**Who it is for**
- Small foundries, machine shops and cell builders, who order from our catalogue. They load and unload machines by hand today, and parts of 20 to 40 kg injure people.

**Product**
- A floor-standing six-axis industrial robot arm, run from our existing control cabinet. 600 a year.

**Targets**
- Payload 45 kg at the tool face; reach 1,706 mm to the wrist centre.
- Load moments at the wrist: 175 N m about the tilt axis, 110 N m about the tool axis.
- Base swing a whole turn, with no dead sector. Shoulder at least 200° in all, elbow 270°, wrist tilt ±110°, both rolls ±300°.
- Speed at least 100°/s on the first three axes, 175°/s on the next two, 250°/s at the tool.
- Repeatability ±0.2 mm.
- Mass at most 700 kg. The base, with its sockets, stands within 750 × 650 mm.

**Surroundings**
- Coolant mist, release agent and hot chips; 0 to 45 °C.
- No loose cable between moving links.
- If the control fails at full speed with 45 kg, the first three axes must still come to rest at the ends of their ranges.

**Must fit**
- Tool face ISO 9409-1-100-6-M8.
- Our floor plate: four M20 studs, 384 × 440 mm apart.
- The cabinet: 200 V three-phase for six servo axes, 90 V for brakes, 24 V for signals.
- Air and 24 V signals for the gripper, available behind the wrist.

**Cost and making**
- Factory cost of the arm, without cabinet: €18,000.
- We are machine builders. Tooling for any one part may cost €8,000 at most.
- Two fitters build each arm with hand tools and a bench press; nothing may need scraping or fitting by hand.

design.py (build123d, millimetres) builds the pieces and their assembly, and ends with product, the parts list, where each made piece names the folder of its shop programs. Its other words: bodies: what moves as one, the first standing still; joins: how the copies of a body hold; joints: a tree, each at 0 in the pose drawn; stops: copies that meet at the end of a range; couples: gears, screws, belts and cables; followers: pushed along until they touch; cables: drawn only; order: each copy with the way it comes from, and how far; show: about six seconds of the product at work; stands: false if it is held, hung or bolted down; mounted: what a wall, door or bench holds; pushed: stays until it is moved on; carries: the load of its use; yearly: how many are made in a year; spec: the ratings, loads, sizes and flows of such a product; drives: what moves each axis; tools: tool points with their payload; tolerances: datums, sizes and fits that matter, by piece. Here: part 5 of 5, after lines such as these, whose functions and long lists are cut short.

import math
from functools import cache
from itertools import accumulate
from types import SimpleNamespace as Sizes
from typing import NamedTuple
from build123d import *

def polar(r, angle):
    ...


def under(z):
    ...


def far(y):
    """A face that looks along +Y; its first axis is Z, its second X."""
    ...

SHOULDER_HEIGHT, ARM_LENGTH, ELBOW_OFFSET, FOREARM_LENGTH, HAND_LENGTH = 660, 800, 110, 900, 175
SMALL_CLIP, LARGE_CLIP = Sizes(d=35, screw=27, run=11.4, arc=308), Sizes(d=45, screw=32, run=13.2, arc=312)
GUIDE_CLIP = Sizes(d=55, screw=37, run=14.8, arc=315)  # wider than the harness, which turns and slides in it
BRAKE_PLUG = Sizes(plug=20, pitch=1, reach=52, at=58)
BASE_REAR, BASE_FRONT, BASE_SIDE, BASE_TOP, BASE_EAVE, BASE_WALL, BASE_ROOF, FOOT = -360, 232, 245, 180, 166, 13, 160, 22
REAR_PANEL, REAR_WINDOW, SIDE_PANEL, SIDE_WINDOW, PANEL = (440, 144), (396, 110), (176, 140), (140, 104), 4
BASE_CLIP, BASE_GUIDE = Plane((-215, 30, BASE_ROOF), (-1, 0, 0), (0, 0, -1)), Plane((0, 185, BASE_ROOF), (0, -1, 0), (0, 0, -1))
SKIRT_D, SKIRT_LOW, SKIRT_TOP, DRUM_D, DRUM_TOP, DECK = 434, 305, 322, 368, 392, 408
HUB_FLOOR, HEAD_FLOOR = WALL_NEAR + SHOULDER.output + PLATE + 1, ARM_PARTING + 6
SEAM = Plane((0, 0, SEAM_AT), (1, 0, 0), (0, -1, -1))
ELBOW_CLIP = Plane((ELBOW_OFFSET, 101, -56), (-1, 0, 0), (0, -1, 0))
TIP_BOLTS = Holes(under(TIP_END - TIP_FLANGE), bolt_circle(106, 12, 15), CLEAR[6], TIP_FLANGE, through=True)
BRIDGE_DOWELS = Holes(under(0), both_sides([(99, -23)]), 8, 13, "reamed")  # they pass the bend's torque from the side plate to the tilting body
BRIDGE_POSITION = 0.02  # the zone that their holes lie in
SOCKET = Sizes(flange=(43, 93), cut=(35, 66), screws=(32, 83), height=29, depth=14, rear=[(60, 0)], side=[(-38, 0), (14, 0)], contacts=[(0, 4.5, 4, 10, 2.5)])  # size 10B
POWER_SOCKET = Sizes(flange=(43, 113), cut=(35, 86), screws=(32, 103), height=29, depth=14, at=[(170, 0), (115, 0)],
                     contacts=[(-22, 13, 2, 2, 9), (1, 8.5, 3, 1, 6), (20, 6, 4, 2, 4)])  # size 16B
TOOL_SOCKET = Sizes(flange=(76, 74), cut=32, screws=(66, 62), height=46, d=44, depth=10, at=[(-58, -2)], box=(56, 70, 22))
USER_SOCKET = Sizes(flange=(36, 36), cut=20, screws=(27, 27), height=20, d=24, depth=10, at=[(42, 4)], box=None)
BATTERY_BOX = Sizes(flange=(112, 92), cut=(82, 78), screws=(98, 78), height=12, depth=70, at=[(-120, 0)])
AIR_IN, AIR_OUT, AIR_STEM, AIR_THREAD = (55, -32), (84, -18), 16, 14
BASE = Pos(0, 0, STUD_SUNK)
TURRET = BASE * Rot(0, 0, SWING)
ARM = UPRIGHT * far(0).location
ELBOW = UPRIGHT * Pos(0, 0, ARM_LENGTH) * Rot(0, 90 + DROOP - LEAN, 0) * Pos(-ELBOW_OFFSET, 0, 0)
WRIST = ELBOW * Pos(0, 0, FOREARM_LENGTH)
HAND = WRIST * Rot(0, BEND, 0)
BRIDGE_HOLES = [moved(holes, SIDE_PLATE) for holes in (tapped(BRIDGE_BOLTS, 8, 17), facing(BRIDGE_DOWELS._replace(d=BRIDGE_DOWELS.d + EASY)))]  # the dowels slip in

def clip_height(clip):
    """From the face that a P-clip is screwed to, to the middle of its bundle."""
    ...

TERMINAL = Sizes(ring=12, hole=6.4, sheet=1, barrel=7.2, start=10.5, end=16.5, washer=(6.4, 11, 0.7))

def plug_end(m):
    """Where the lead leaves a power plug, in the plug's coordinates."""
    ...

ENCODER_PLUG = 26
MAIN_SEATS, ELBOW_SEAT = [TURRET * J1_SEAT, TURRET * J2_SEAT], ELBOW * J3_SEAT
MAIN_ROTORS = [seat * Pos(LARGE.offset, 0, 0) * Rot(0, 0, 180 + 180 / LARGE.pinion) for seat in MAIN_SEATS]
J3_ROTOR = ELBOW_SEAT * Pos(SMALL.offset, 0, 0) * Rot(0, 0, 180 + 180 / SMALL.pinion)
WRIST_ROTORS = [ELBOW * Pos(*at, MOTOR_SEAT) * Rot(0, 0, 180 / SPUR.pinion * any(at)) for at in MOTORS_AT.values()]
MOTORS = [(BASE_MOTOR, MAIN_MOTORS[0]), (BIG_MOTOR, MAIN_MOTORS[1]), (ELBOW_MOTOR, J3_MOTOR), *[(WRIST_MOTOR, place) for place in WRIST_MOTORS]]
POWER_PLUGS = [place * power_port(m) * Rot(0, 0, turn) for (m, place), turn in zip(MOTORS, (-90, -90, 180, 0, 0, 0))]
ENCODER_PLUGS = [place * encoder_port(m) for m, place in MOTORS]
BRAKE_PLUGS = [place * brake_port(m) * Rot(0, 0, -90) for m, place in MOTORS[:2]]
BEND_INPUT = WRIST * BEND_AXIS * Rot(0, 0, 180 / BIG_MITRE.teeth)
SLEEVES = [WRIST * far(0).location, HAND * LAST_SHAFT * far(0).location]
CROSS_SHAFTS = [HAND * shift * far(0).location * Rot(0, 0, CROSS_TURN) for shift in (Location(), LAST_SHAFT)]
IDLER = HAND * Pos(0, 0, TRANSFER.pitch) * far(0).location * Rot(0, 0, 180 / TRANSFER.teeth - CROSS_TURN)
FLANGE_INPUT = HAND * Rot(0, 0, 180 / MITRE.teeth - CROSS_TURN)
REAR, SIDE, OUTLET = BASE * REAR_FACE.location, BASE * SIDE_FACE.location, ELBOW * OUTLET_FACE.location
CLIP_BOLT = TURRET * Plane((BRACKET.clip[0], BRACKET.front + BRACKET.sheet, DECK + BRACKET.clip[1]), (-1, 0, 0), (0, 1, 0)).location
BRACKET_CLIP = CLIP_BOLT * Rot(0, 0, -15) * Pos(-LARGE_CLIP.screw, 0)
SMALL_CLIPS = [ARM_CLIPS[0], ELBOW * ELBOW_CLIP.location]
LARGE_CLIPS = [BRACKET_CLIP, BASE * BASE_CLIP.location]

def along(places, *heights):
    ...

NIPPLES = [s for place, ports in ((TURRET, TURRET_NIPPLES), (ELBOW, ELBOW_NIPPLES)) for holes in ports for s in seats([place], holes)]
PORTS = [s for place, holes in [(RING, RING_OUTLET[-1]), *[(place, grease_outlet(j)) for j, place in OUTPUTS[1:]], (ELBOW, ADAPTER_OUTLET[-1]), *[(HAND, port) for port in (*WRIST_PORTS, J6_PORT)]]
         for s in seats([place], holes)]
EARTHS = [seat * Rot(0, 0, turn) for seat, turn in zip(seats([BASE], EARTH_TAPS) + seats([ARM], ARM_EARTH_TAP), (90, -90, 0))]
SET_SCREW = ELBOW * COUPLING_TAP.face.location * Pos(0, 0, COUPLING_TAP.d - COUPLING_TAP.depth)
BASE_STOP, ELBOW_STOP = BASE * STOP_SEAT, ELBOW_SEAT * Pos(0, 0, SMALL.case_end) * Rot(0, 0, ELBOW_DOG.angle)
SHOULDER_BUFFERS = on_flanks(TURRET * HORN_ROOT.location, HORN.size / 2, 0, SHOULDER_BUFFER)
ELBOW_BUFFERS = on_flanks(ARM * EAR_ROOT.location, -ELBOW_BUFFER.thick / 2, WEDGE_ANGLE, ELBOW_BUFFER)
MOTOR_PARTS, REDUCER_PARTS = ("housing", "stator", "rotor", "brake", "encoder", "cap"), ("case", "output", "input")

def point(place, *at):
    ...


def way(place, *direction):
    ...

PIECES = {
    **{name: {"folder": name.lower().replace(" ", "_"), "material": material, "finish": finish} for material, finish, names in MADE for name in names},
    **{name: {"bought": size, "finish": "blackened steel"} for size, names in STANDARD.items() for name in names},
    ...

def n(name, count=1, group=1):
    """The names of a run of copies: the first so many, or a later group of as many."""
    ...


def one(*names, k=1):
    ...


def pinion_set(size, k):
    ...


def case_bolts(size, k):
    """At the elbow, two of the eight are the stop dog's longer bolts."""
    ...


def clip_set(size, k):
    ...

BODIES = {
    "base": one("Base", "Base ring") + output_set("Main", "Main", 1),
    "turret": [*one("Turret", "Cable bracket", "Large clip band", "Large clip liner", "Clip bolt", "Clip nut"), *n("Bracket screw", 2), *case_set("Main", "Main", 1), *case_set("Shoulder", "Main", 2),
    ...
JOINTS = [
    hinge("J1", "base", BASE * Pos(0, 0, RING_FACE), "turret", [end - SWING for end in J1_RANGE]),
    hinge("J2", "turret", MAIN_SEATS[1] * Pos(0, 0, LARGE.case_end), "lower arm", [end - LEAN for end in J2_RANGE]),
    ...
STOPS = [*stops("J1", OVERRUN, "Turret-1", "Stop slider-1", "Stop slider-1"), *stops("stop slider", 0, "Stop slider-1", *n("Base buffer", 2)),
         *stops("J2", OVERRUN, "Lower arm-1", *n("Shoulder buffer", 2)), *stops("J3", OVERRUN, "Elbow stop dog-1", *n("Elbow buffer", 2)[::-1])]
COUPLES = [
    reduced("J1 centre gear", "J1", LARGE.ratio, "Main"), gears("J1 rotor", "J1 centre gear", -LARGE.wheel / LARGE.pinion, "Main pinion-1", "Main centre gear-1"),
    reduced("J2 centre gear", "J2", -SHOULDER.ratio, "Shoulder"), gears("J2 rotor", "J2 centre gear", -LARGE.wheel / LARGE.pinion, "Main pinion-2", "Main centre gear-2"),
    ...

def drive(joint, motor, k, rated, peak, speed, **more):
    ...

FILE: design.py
# Rated torque: the motor's, times the ratio, times 0.7 to 0.8, and no more than the reducer's own rating.
# Stretched out level with the full payload, J2 carries 2240 N m; its motor holds 22 x 148 x 0.8 = 2600. The rated torque is there up to 70 % of the top speed.
# The roll reducer's bearing then carries 560 N m, 1020 while J3 comes to speed in 0.3 s, and 1900 in an emergency stop.
DRIVES = [drive("J1", "Base", 1, 1340, 4000, 125), drive("J2", "Shoulder", 1, 2550, 4900, 120), drive("J3", "Elbow", 1, 940, 2400, 135), drive("J4", "Wrist", 1, 210, 600, 200),
          drive("J5", "Wrist", 2, 200, 560, 200, **{"with": "J4"}), drive("J6", "Wrist", 3, 125, 340, 300, **{"with": "J5"})]  # J6 turns with J4 as well

# Dowels (m6), the two shaft keys (P9 seats), standing lip seals and tube bushes grip by their own oversize and are drawn at nominal size
PRESSED = [
    *[(seal, "Turret-1") for seal in n("Main tube seal", 2)], *[one("Main gear bearing inner", "Main centre gear", k=k) for k in (1, 2)],
    one("Elbow tube seal", "Elbow housing"), one("Elbow gear bearing inner", "Elbow centre gear"),
    *[(bush, f"{name} cable tube-1") for name, size, k in (("Main", "Main", 1), ("Shoulder", "Main", 2), ("Elbow", "Elbow", 1)) for bush in n(f"{size} tube bush", 2, k)],
    *[(pin, "Base-1") for pin in n("Large dowel", 2)], *[(pin, "Side plate-1") for pin in n("Wrist dowel", 2)], one("Small dowel", "Elbow housing"),
    *zip(n("Large diamond pin", 4), one("Base ring", "Lower arm", "Lower arm", "Base")), one("Wrist diamond pin", "Wrist housing"),
    *zip(n("Small diamond pin", 7), one("Elbow housing", "Forearm adapter", "Side plate", "Tool flange", "Tilting body", "Forearm adapter", "Forearm")),
    one("Roll wheel", "Roll reducer input"), one("Bend wheel", "Tube shaft"), one("Support bearing inner", "Bend wheel"), one("Coupling", "Inner shaft"), ("Coupling-1", "Wrist motor rotor-3"),
    one("Adapter seal", "Forearm adapter"), one("Bend wheel seal", "Motor plate"), one("Quill seal", "Bearing carrier"), one("Stub seal", "Bend quill"), one("Cheek seal", "Tilting body"),
    *[(f"{ring}-{k}", f"{seat}-1") for k in (1, 2) for ring, seat in (("Quill bearing inner", "Bend quill"), ("Stub bearing inner", "Stub shaft"), ("Idler bearing outer", "Idler gear"))],
    *[(ring, f"Cross shaft-{k}") for k in (1, 2) for ring in n("Cross bearing inner", 2, k)],
    *zip(n("Large mitre gear", 2), one("Bend quill", "Bend reducer input")), *zip(n("Small mitre gear", 4), ["Stub shaft-1", *n("Cross shaft", 2), "Flange reducer input-1"]),
    *zip(n("Transfer gear", 2), n("Cross shaft", 2)), one("Trunnion sleeve", "Wrist housing"), one("Bearing sleeve", "Tilting body"), one("Idler pin", "Tilting body"),
    ("Support bearing outer-2", "Tilting body-1"), ("Shaft key-2", "Tube shaft-1"), ("Shaft key-4", "Inner shaft-1"),
]
WELDED = [one("Cover shell", "Cover back"), one("Cover shell", "Cover rim"), one("Cover back", "Cover rim")]  # TIG, ground flush
BONDED = [(buffer, f"{seat}-1") for name, seat in (("Base", "Stop frame"), ("Shoulder", "Turret"), ("Elbow", "Lower arm")) for buffer in n(f"{name} buffer", 2)]  # on bare metal


# ================================================================ order of assembly
def put(names, place=None, travel=0, across=False):
    """One step: the copies come so far along the z axis of a place (from -z, if negative), or along its x axis."""
    step, sign = {"put": [names] if isinstance(names, str) else list(names)}, math.copysign(1, travel)
    return {**step, "from": way(place, sign, 0, 0) if across else way(place, 0, 0, sign), "travel": abs(travel)} if travel else step


def slip_in(key, place, travel):
    """A key comes along its shaft and drops into its seat."""
    return {"put": [key], "path": [[3.2 * v for v in way(place, 1, 0, 0)], [travel * v for v in way(place, 0, 0, 1)]]}


def group(name, steps, place, travel):
    return [{"group": name, "steps": steps}, put("@" + name, place, travel)]


def bearing(name, k=1):
    return one(f"{name} bearing outer", f"{name} bearing inner", k=k)


def reducer(name):
    return [f"{name} reducer {part}-1" for part in REDUCER_PARTS]


def fit_reducer(name, size, k, seat):
    """The bearing is pressed onto the centre gear on the bench, and slides into the casting behind the case's pilot."""
    unit = [put(reducer(name)), put(f"{size} reducer O-ring-{k}", seat, -30),
            *group(f"{name} gear", [put(f"{size} centre gear-{k}"), put(bearing(f"{size} gear", k), seat, -20)], seat, -30), put(n(f"{size} gear bolt", 6, k), seat, -50)]
    inner, outer = n(f"{size} tube bush", 2, k)
    return [put(f"{size} tube seal-{k}", seat, 110), *group(f"{name} reducer", unit, seat, 100), put(case_bolts(size, k), seat, 145),
            put(f"{size} tube O-ring-{k}", seat, 20), put(f"{name} cable tube-1", seat, 185), put(inner, seat, -30), put(outer, seat, 30)]


def fit_motor(name, own, size, k, rotor, travel):
    gear, key, end_washer, end_screw = pinion_set(size, k)
    unit = [put([f"{name} motor {part}-{own}" for part in MOTOR_PARTS]), put(f"{size} motor O-ring-{k}", rotor, 60), put(key, rotor, 20, True),
            put(gear, rotor, 40), put(end_washer, rotor, 25), put(end_screw, rotor, 40)]
    return [*group(f"{name} motor {own}", unit, rotor, -travel), put(n(f"{size} motor bolt", 4, k), rotor, -300)]


def fit_cross_shaft(k, sleeve):
    """The shaft stands on the anvil, and each bearing is pressed on by its inner ring; spacer and sleeve slip on between the two."""
    place = CROSS_SHAFTS[k - 1]
    unit = [put(f"Cross shaft-{k}"), put(bearing("Cross", 2 * k), place, -55), put(f"Cross spacer-{k}", place, -55),
            put(sleeve, place, -55), put(bearing("Cross", 2 * k - 1), place, -30),
            put(f"Small mitre shim-{k + 1}", place, -25), slip_in(f"Gear key-{k + 1}", place, -25), put(f"Gear key-{k + 4}", place, 30, True),
            put(f"Small mitre gear-{k + 1}", place, -25), put(f"Transfer gear-{k}", place, 20)]
    return group(f"cross shaft {k}", unit, place, 85)


def fit_nipple(k):
    return put(f"Grease nipple-{k}", NIPPLES[k - 1], 50)


def fit_plug(k):
    return put(f"Port plug-{k}", PORTS[k - 1], 50)

def fit_earth(k, travel):
    return [put(copy, EARTHS[k - 1], travel) for copy in one("Earth terminal", "Earth washer", "Earth screw", k=k)]


def fit_panel(name, place, sockets, screws, fixings, *nuts):
    return [*group(name, [put(f"{name}-1"), put(sockets, place, 80), put(screws, place, 50), *[put(copy, place, -20) for copy in nuts]], place, 80), put(fixings, place, 50)]


# The robot is built on a stand that is open underneath. The gear rooms are greased last, each with its outlet open; that has no step here
ORDER = [
    put("Base-1"), put([*n("Large dowel", 2), "Large diamond pin-4"], BASE, 50), put("Eye bolt-1", BASE, 30),
    *group("base stop", [put("Stop frame-1"), put(n("Base buffer", 2), BASE, 80), put("Stop slider-1", BASE, 80), put("Stop rod-1", BASE_STOP, 300, True)], BASE, 50),
    put(n("Stop frame bolt", 2), BASE, 130),
    *group("turret", [
        put("Turret-1"), *fit_reducer("Main", "Main", 1, MAIN_SEATS[0]), *fit_reducer("Shoulder", "Main", 2, MAIN_SEATS[1]), fit_nipple(1), fit_nipple(2),
        *[put(buffer, place, 30) for buffer, place in zip(n("Shoulder buffer", 2), SHOULDER_BUFFERS)],
        put("Grease way O-ring-1", BASE, -20), put("Grease way O-ring-2", ARM, 20),
        *group("base ring", [put("Base ring-1"), put("Large diamond pin-1", BASE, 60), fit_plug(1)], BASE, -60), put(n("Main output bolt", 12), BASE, -100)], BASE, 60),
    put(n("Ring bolt", 12), BASE, -220),
    put("Cable bracket-1", TURRET * far(0).location, -150), put(n("Bracket screw", 2), BASE, 120),
    *fit_motor("Base", 1, "Main", 1, MAIN_ROTORS[0], 70), *fit_motor("Shoulder", 1, "Main", 2, MAIN_ROTORS[1], 70),
    *group("lower arm", [put("Lower arm-1"), put(["Large diamond pin-2", "Large diamond pin-3"], ARM, -90),
                         *[put(buffer, place, 30) for buffer, place in zip(n("Elbow buffer", 2), ELBOW_BUFFERS)]], ARM, 80), put(n("Main output bolt", 12, 2), ARM, 130),
    *group("elbow", [
        put("Elbow housing-1"), *fit_reducer("Elbow", "Elbow", 1, ELBOW_SEAT), put("Grease way O-ring-3", ARM, 20), fit_nipple(3), fit_nipple(4),
        put("Elbow stop dog-1", ELBOW_STOP, 60), put(n("Elbow stop bolt", 2), ELBOW_STOP, 145),
        *group("roll reducer", [put(reducer("Roll")), put("Roll reducer O-ring-1", ELBOW, -80), put("Wheel key-3", ELBOW, 20, True), put("Roll wheel-1", ELBOW, -20)], ELBOW, 80),
        put(n("Nose bolt", 16), ELBOW, 70), put(one("Small dowel", "Small diamond pin"), ELBOW, -290),
        *group("motor plate", [put("Motor plate-1"), put("Motor plate O-ring-1", ELBOW, 15), put(bearing("Support"), ELBOW, 15), put(n("Retaining screw", 3), ELBOW, 15),
                               *group("tube shaft", [put("Tube shaft-1"), put("Shaft key-1", ELBOW, 20, True), put("Bend wheel-1", ELBOW, -40)], ELBOW, 25),
                               put("Bend wheel seal-1", ELBOW, -20)], ELBOW, -920),
        put(n("Motor plate screw", 9), ELBOW, -290), *fit_motor("Elbow", 1, "Elbow", 1, J3_ROTOR, 340),
        *group("J6 motor", [put([f"Wrist motor {part}-3" for part in MOTOR_PARTS]), put("Wrist motor O-ring-3", ELBOW, 60), put("Wrist pinion key-3", ELBOW, 20, True), put("Coupling-1", ELBOW, 40),
                            *group("inner shaft", [put("Inner shaft-1"), put(n("Shaft key", 2, 2), ELBOW, 20, True)], ELBOW, 35), put("Coupling screw-1", SET_SCREW, 70)], ELBOW, -920),
        put(n("Wrist motor bolt", 4, 3), ELBOW, -300), *fit_motor("Wrist", 1, "Wrist", 1, WRIST_ROTORS[0], 320)], ARM, -40),
    put(n("Elbow output bolt", 12), ARM, 130), put(["Port plug-2", "Port plug-3"], ARM, 110),
    # The harness comes made up and tested, its base ends as loose crimp contacts. It is drawn in from the elbow down and clamped; the contacts click into the sockets later
    put(clip_set("Small", 2), SMALL_CLIPS[1], 270), put("Clip screw-3", SMALL_CLIPS[1], 280), *fit_motor("Wrist", 2, "Wrist", 2, WRIST_ROTORS[1], 320),
    put(clip_set("Guide", 1), ARM, 110), put(clip_set("Small", 1), ARM, 110), put(n("Clip screw", 2), ARM, 120), *fit_earth(3, 110),
    put(clip_set("Large", 1), BASE, 100), put("Clip bolt-1", CLIP_BOLT, 60), put("Clip nut-1", CLIP_BOLT, -40),
    put(clip_set("Guide", 2), BASE, -170), put(clip_set("Large", 2), BASE, -170), put(["Clip screw-4", "Clip screw-5"], BASE, -180), *fit_earth(1, 180), *fit_earth(2, 180),
    put("Adapter O-ring-1", ELBOW, 530), put("Grease way O-ring-4", ELBOW, 20),
    *group("adapter", [put("Forearm adapter-1"), put("Adapter seal-1", ELBOW, 40), put("Small diamond pin-2", ELBOW, -20), put("Small diamond pin-6", ELBOW, 20), fit_plug(4)], ELBOW, 530),
    put(n("Adapter bolt", 12), ELBOW, 70), put("Shaft key-2", ELBOW, 20, True),
    put("Forearm-1", ELBOW, 490), put(n("Forearm bolt", 16), ELBOW, 40), put("Small diamond pin-7", ELBOW, 20),
    *group("wrist", [
        put("Wrist housing-1"), put("Wrist diamond pin-1", BEND_INPUT, 20),
        *group("pinion cartridge", [
            put("Bearing carrier-1"), put(bearing("Quill"), WRIST, -25), put("Quill seal-1", WRIST, -15),
            *group("quill", [put("Bend quill-1"), put(bearing("Stub"), WRIST, -65), put("Stub seal-1", WRIST, -60), put("Stub shaft-1", WRIST, -195),
                             put("Stub spacer-1", WRIST, 135), put(bearing("Stub", 2), WRIST, 30)], WRIST, -145),
            put("Quill spacer-1", WRIST, 130), put(bearing("Quill", 2), WRIST, 50), put(one("Large mitre shim", "Small mitre shim"), WRIST, 45), put(one("Gear key", "Wheel key"), WRIST, 50, True),
            put("Large mitre gear-1", WRIST, 40), put("Small mitre gear-1", WRIST, 25), put("Carrier O-ring-1", WRIST, 140)], WRIST, -155),
        put(n("Carrier screw", 4), WRIST, -75), *fit_cross_shaft(1, "Trunnion sleeve-1"), put(n("Trunnion screw", 6), SLEEVES[0], 45),
        *group("bend reducer", [put(reducer("Bend")), put("Bend reducer O-ring-1", BEND_INPUT, -20), put("Large mitre shim-2", BEND_INPUT, -30), slip_in("Wheel key-2", BEND_INPUT, -30),
                                put("Large mitre gear-2", BEND_INPUT, -30)], BEND_INPUT, 30),
        put(n("Bend reducer bolt", 8), BEND_INPUT, 80),
        *group("tilting body", [put("Tilting body-1"), put(bearing("Support", 2), SLEEVES[0], -170), put("Cheek seal-1", SLEEVES[0], -160), put("Idler pin-1", IDLER, 40),
                                put("Small diamond pin-5", HAND, 20)], SLEEVES[0], 190),
        put("Side plate O-ring-1", BEND_INPUT, 15),
        *group("side plate", [put("Side plate-1"), put(["Small diamond pin-3", *n("Wrist dowel", 2)], BEND_INPUT, -20)], BEND_INPUT, 25), put(n("Side plate bolt", 13) + ["Grease plug-1"], BEND_INPUT, 50),
        *fit_cross_shaft(2, "Bearing sleeve-1"),
        *group("idler", [put("Idler gear-1"), put(bearing("Idler"), IDLER, -10), put(bearing("Idler", 2), IDLER, 10)], IDLER, 25), put("Idler circlip-1", IDLER, 15),
        put("Cover gasket-1", IDLER, 20), put("Gear cover-1", IDLER, 20), put(n("Gear cover screw", 8), IDLER, 20), fit_plug(5), fit_plug(6),
        *group("flange reducer", [put(reducer("Flange")), put("Flange reducer O-ring-1", HAND, -30), put("Small mitre shim-4", HAND, -25), put("Gear key-4", FLANGE_INPUT, 60, True),
                                  put("Small mitre gear-4", HAND, -25), fit_plug(7)], HAND, 35),
        put(n("Flange reducer bolt", 8), HAND, 60),
        *group("tool flange", [put("Tool flange-1"), put("Small diamond pin-4", HAND, -20)], HAND, 20), put(n("Tool flange bolt", 6), HAND, 35)], WRIST, 50),
    *[{"put": [bolt], "path": [[35 * v for v in way(WRIST, 0, 0, -1)], [60 * v for v in way(ELBOW * TIP_BOLTS.face.location, *at)]]} for bolt, at in zip(n("Wrist bolt", 12), TIP_BOLTS.at)],
    *fit_panel("Rear panel", REAR, [*n("Power socket", 2), *one("Base socket", "Battery box")], n("Socket screw", 16), n("Panel screw", 8)),
    *fit_panel("Side panel", SIDE, ["Base socket-2", "Base socket-3", "Air fitting-1"], n("Socket screw", 8, 3), n("Panel screw", 4, 3), "Air fitting nut-1"),
    *fit_panel("Outlet panel", OUTLET, ["Tool socket-1", "User socket-1", "Air fitting-2"], n("Socket screw", 8, 4), n("Outlet screw", 6), "Air fitting nut-2"),
    *[put(plug, place, 12) for plug, place in zip(n("Main power plug", 2) + n("Elbow power plug") + n("Wrist power plug", 3), POWER_PLUGS)],
    *[put(plug, place, 12) for plug, place in zip(n("Encoder plug", 6) + n("Brake plug", 2), ENCODER_PLUGS + BRAKE_PLUGS)],
    put(one("Hub cover", "Head cover"), ARM, 40), put(n("Hub cover screw", 6) + n("Head cover screw", 8), ARM, 50),
    *group("elbow cover", [put("Cover shell-1"), put("Cover back-1", ELBOW, -50), put("Cover rim-1", ELBOW * SEAM.location, -30)], ELBOW, -320),
    put(n("Cover screw", 11), ELBOW * SEAM.location, 30),
    put(n("Anchor stud", 4), BASE, 250), *[put(copy, BASE, 200) for copy in n("Anchor washer", 4) + n("Anchor nut", 4)],
]


# ================================================================ harness: one trunk through the three hollow joints, from which the leads branch
def corners(body, place, radius, *points):
    return [(body, (place * Pos(*at)).position, radius) for at in points]


def rounded(run):
    """Frames along straight runs with rounded corners: at the start, at both ends of each bend and at the end."""
    ways = [(b[1] - a[1]).normalized() for a, b in zip(run, run[1:])]
    frames = [(run[0][0], Plane(run[0][1], z_dir=ways[0]))]
    for (body, at, radius), u, v in zip(run[1:], ways, ways[1:]):
        angle, side = u.get_angle(v), frames[-1][1].x_dir
        back = radius * math.tan(math.radians(angle / 2))
        frames += [(body, Plane(at - u * back, side, u)), (body, Plane(at + v * back, side.rotate(Axis((0, 0, 0), u.cross(v)), angle), v))]
    return [*frames, (run[-1][0], Plane(run[-1][1], frames[-1][1].x_dir, ways[-1]))]


def laid(frames, clamps):
    """Winds the trunk evenly from clamp to clamp: its leads lie straight when the joint between them is in the middle of its range; at J3, a little nearer the fold, to suit the plugs."""
    run = [0, *accumulate((b.origin - a.origin).length for (_, a), (_, b) in zip(frames, frames[1:]))]
    spans = [(run[first], run[last], abs(sum(joint["range"])) / 2 - nearer) for first, last, joint, nearer in zip(clamps, clamps[1:], JOINTS, (0, 0, J3_LAY))]
    turns = [LAY - sum(angle * min(max((s - start) / (end - start), 0), 1) for start, end, angle in spans) for s in run]
    return [(body, Plane(frame.location * Rot(0, 0, turn))) for (body, frame), turn in zip(frames, turns)]


# Free lengths between the clamps, and the greatest twist: J1 1.17 m in a loop round the base, 155 degrees a metre; J2 0.49 m, 230; J3 1.03 m from the arm's hub on, 150.
# The leads are torsion cable for 360 degrees a metre
LAY, J3_LAY, LOOP_LOW = 10, 17.5, 100
HUB_RUN, HEAD_RUN = HUB_FLOOR + clip_height(SMALL_CLIP), HEAD_FLOOR + clip_height(GUIDE_CLIP)
ELBOW_RUN, GUIDE_RUN = ELBOW_CLIP.origin.Y - clip_height(SMALL_CLIP), BASE_ROOF - clip_height(GUIDE_CLIP)
TRUNK = rounded([*corners("base", LARGE_CLIPS[1], 60, *[(0, y, clip_height(LARGE_CLIP)) for y in (-12, 100)]),
                 *corners("base", BASE, 60, *[(x, BASE_GUIDE.origin.Y, GUIDE_RUN) for x in (-80, 100)], (190, 0, LOOP_LOW), (0, 0, LOOP_LOW)),
                 *corners("turret", TURRET, 56, (0, 0, DECK + 8)),
                 *corners("turret", BRACKET_CLIP, 56, *[(0, y, clip_height(LARGE_CLIP)) for y in (-36, 18)]),
                 *corners("turret", TURRET, 50, (-12, -76, 590), (0, 30, SHOULDER_HEIGHT)),
                 *corners("lower arm", ARM, 45, (0, 0, HUB_RUN)), *corners("lower arm", ARM, 150, (220, 0, HUB_RUN), (400, 50, 260), (580, 0, HEAD_RUN)),
                 *corners("lower arm", ARM, 45, (ARM_LENGTH, 0, HEAD_RUN)), *corners("elbow", ELBOW, 45, (ELBOW_OFFSET, ELBOW_RUN, 0), (ELBOW_OFFSET, ELBOW_RUN, -60))])
AT_CLAMP, AT_BRACKET, AT_HUB, AT_ELBOW, AT_END = 15, 18, 23, len(TRUNK) - 2, len(TRUNK)  # the bracket's clamp; where leads leave the trunk
TRUNK = laid(TRUNK, (0, AT_CLAMP, AT_HUB - 1, AT_END - 1))


def cable(d, frames):
    return {"d": d, "finish": "black rubber", "through": [[body, point(frame.location, 0, 0, 0), way(frame.location, 0, 0, 1)] for body, frame in frames]}


def lead(d, socket, strand, leaves, place, by, plug):
    """From the back of a socket in the base, along its place in the trunk, and by further corners to a plug. Both ends' z axes point along the lead."""
    trunk = [(body, Plane(frame.location * Pos(*polar(*strand)))) for body, frame in TRUNK[:leaves]]
    first, (body, last), radius = trunk[0][1], trunk[-1], 3.3 * d
    head = rounded([*corners("base", socket, radius, (0, 0, 0), (0, 0, 50)), *corners("base", first.location, radius, (0, 0, -70), (0, 0, 0))])
    tail = rounded([*corners(body, last.location, radius, (0, 0, 0), (0, 0, by[0])), *corners(body, place, radius, *by[1:-1]), *corners(body, plug, radius, (0, 0, by[-1]), (0, 0, 0))])
    return cable(d, head[:-1] + trunk + tail[1:])


def behind(place, at, depth, x=0, y=0):
    return place * Pos(at[0] + x, at[1] + y) * under(PANEL - depth).location


POWER = [behind(REAR, POWER_SOCKET.at[k], POWER_SOCKET.depth, 0, POWER_SOCKET.contacts[field][0]) for k, field in ((0, 0), (1, 0), (1, 1), (0, 1), (0, 2), (1, 2))]
BRAKE = [behind(REAR, at, POWER_SOCKET.depth, -9, 26) for at in POWER_SOCKET.at]
SIGNAL = [behind(REAR, SOCKET.rear[0], SOCKET.depth, x, y) for y in (24, 6, -12) for x in (8, -8)]
BRAKE_ENDS = [place * Pos(plug_end(BRAKE_PLUG)) * Rot(0, 90, 0) for place in BRAKE_PLUGS]
POWER_ENDS = [place * Pos(plug_end(m)) * Rot(0, 90, 0) for (m, _), place in zip(MOTORS, POWER_PLUGS)]
ENCODER_ENDS = along(ENCODER_PLUGS, ENCODER_PLUG)
EARTH_ENDS = [place * Pos(TERMINAL.end, 0, TERMINAL.barrel / 2) * Rot(0, 90, 0) for place in EARTHS]
BATTERY_LEAD = rounded([*corners("base", behind(REAR, BATTERY_BOX.at[0], BATTERY_BOX.depth, 0, -26), 20, (0, 0, 0), (0, 0, 30)),
                        *corners("base", behind(REAR, SOCKET.rear[0], SOCKET.depth, 0, -26), 20, (0, 0, 86), (0, 0, 0))])
EARTH_LEAD = rounded([*corners("base", behind(REAR, POWER_SOCKET.at[0], POWER_SOCKET.depth, 0, 37), 17, (0, 0, 0), (0, 0, 35)),
                      *corners("base", EARTH_ENDS[0], 17, (0, 0, 30), (0, 0, 0))])
CABLES = [
    lead(12, POWER[0], (16.7, 90), AT_BRACKET, TURRET, [48, 44], POWER_ENDS[0]),
    lead(12, POWER[1], (16.7, 150), AT_BRACKET, TURRET, [58, (-150, -140, 650), 62], POWER_ENDS[1]),
    lead(9, POWER[2], (0, 0), AT_END, ELBOW, [31, 63], POWER_ENDS[2]),
    lead(8, POWER[3], (8.7, 300), AT_END, ELBOW, [116, 78], POWER_ENDS[3]),
    lead(8, POWER[4], (8.7, 240), AT_END, ELBOW, [98, 52], POWER_ENDS[4]),
    lead(8, POWER[5], (8.7, 0), AT_END, ELBOW, [74, 42], POWER_ENDS[5]),
    lead(5, BRAKE[0], (18, 182), AT_BRACKET, TURRET, [40, (-75, -150, 590), 36], BRAKE_ENDS[0]),
    lead(5, BRAKE[1], (19.3, 38), AT_BRACKET, TURRET, [50, (-120, -100, 700), 60], BRAKE_ENDS[1]),
    lead(6, SIGNAL[0], (19, 120), AT_BRACKET, TURRET, [72, 22], ENCODER_ENDS[0]),
    lead(6, SIGNAL[3], (18, 58), AT_BRACKET, TURRET, [66, (-100, -170, 680), 43], ENCODER_ENDS[1]),
    lead(6, SIGNAL[5], (13.2, 30), AT_END, ELBOW, [86, 49], ENCODER_ENDS[2]),
    lead(6, SIGNAL[2], (13.2, 330), AT_END, ELBOW, [126, 48], ENCODER_ENDS[3]),
    lead(6, SIGNAL[1], (13.2, 210), AT_END, ELBOW, [112, 30], ENCODER_ENDS[4]),
    lead(6, SIGNAL[4], (13.2, 270), AT_END, ELBOW, [100, 26], ENCODER_ENDS[5]),
    lead(8, behind(SIDE, SOCKET.side[0], SOCKET.depth), (8.7, 60), AT_ELBOW, ELBOW, [32, (122, 88, 78), (211, 70, 78), 37], behind(OUTLET, TOOL_SOCKET.at[0], TOOL_SOCKET.depth)),
    lead(6, behind(SIDE, SOCKET.side[1], SOCKET.depth), (8.7, 120), AT_ELBOW, ELBOW, [40, (120, 78, 82), 27], behind(OUTLET, USER_SOCKET.at[0], USER_SOCKET.depth)),
    lead(8, behind(SIDE, AIR_IN, AIR_STEM), (8.7, 180), AT_ELBOW, ELBOW, [29, (140, 97, 78), 29], behind(OUTLET, AIR_OUT, AIR_STEM)),  # air hose
    lead(5, EARTH_ENDS[1], (15.2, 240), AT_HUB, ARM, [70, (105, -46, HUB_RUN), 25], EARTH_ENDS[2]),
    cable(4, BATTERY_LEAD),
    cable(5, EARTH_LEAD),
]

product = {
    "name": "Six-axis industrial robot, 45 kg, 1706 mm reach",
    "yearly": 600,
    "pieces": PIECES,
    "bodies": BODIES,
    "joins": [[*pair, "press"] for pair in PRESSED] + [[*pair, "weld"] for pair in WELDED] + [[*pair, "glue"] for pair in BONDED],
    "joints": JOINTS,
    "stops": STOPS,
    "followers": [{"joint": "stop slider", "between": one("Stop slider", "Turret"), "pushed": True}],
    "couples": COUPLES,
    "drives": DRIVES,
    "tools": [{"on": "Tool flange-1", "at": point(HAND, 0, 0, HAND_LENGTH), "payload_kg": 45}],
    # Every rail comes from the controller's cabinet, through the sockets on the base:
    #   200 V three-phase from six servo amplifiers, by one power lead to each motor, which also carries its earth:
    #     J1 16 A by Power socket-1 and J2 24 A by Power socket-2 (peak 70 A, 4 mm2, 70 A contacts, 92 A plugs);
    #     J3 10 A by Power socket-2 (peak 30 A, 1.5 mm2, 40 A contacts, 30 A plug);
    #     J4 and J5 by Power socket-1 and J6 by Power socket-2, 5 A each (peak 15 A, 1 mm2, 40 A contacts for J4 and 16 A for the others, 30 A plugs).
    #   Protective earth, 6 mm2, from Power socket-1 to Earth terminal-1 in the base, and from Earth terminal-2 there to Earth terminal-3 in the lower arm,
    #     each on a bare spot-face. Turret and elbow are earthed through their motors' flanges.
    #   90 V, 2 A in all, from the amplifiers' brake outputs, by four 16 A contacts of each power socket (three feeds and their return):
    #     to the Brake plugs of J1 and J2 by leads of their own, to the other four brakes by a pair in the power lead.
    #   5 V, 1.8 A in all, from the axis board, by Base socket-1 and one shielded lead to each encoder, which also carries its serial line and the winding's heat switch.
    #   6 V, under 1 mA, from Battery box-1 to Base socket-1, and on through the encoder leads.
    #   24 V, 2 A, from the I/O board, by Base socket-2 to Tool socket-1 (tool signals and the hand-broken input) and by Base socket-3 to User socket-1.
    #   The stop buttons are on cabinet and pendant: they drop the amplifiers' contactors and the 90 V, so that all brakes close.
    #   Breakers and fuses for all these rails but the cells' are in the cabinet. The robot works behind an interlocked fence.
    "cables": CABLES,
    "order": ORDER,
    "show": [{"move": {"J1": 30, "J2": 50, "J3": -40, "J5": -57}, "seconds": 1.3},
             {"move": {"J2": 75, "J3": -77, "J5": -45, "J6": 90}, "seconds": 0.8},
             {"move": {"J2": 25, "J3": -30, "J4": 90, "J5": -80}, "seconds": 0.9},
             {"move": {"J1": -90, "J2": 70, "J3": -37, "J4": 180, "J5": -90, "J6": -90}, "seconds": 1.5},
             {"move": {"J2": 35, "J3": -50, "J4": 90, "J5": 50, "J6": 0}, "seconds": 1.1},
             {"move": {"J1": 0, "J2": 0, "J3": 0, "J4": 0, "J5": 0}, "seconds": 1.2}],
    "carries": [{"on": ["Tool flange-1"], "newtons": 441}],
    # Both of the bridge's dowels carry torque, so both are round: each piece has its pair of holes reamed in one set-up, and gauged.
    "tolerances": {name: {"features": [{"at": point(holes.face.location, *at, -holes.depth / 2), "size": "H7", "position": BRIDGE_POSITION} for at in holes.at]}
                   for name, holes in (("Side plate", BRIDGE_DOWELS), ("Tilting body", BRIDGE_HOLES[1]))},
    "stands": False,
    "mounted": ["Base-1", *n("Anchor stud", 4)],
    "spec": {"grams": 600000, "mates": [["Tool flange-1", "PCD 100"]]},
}
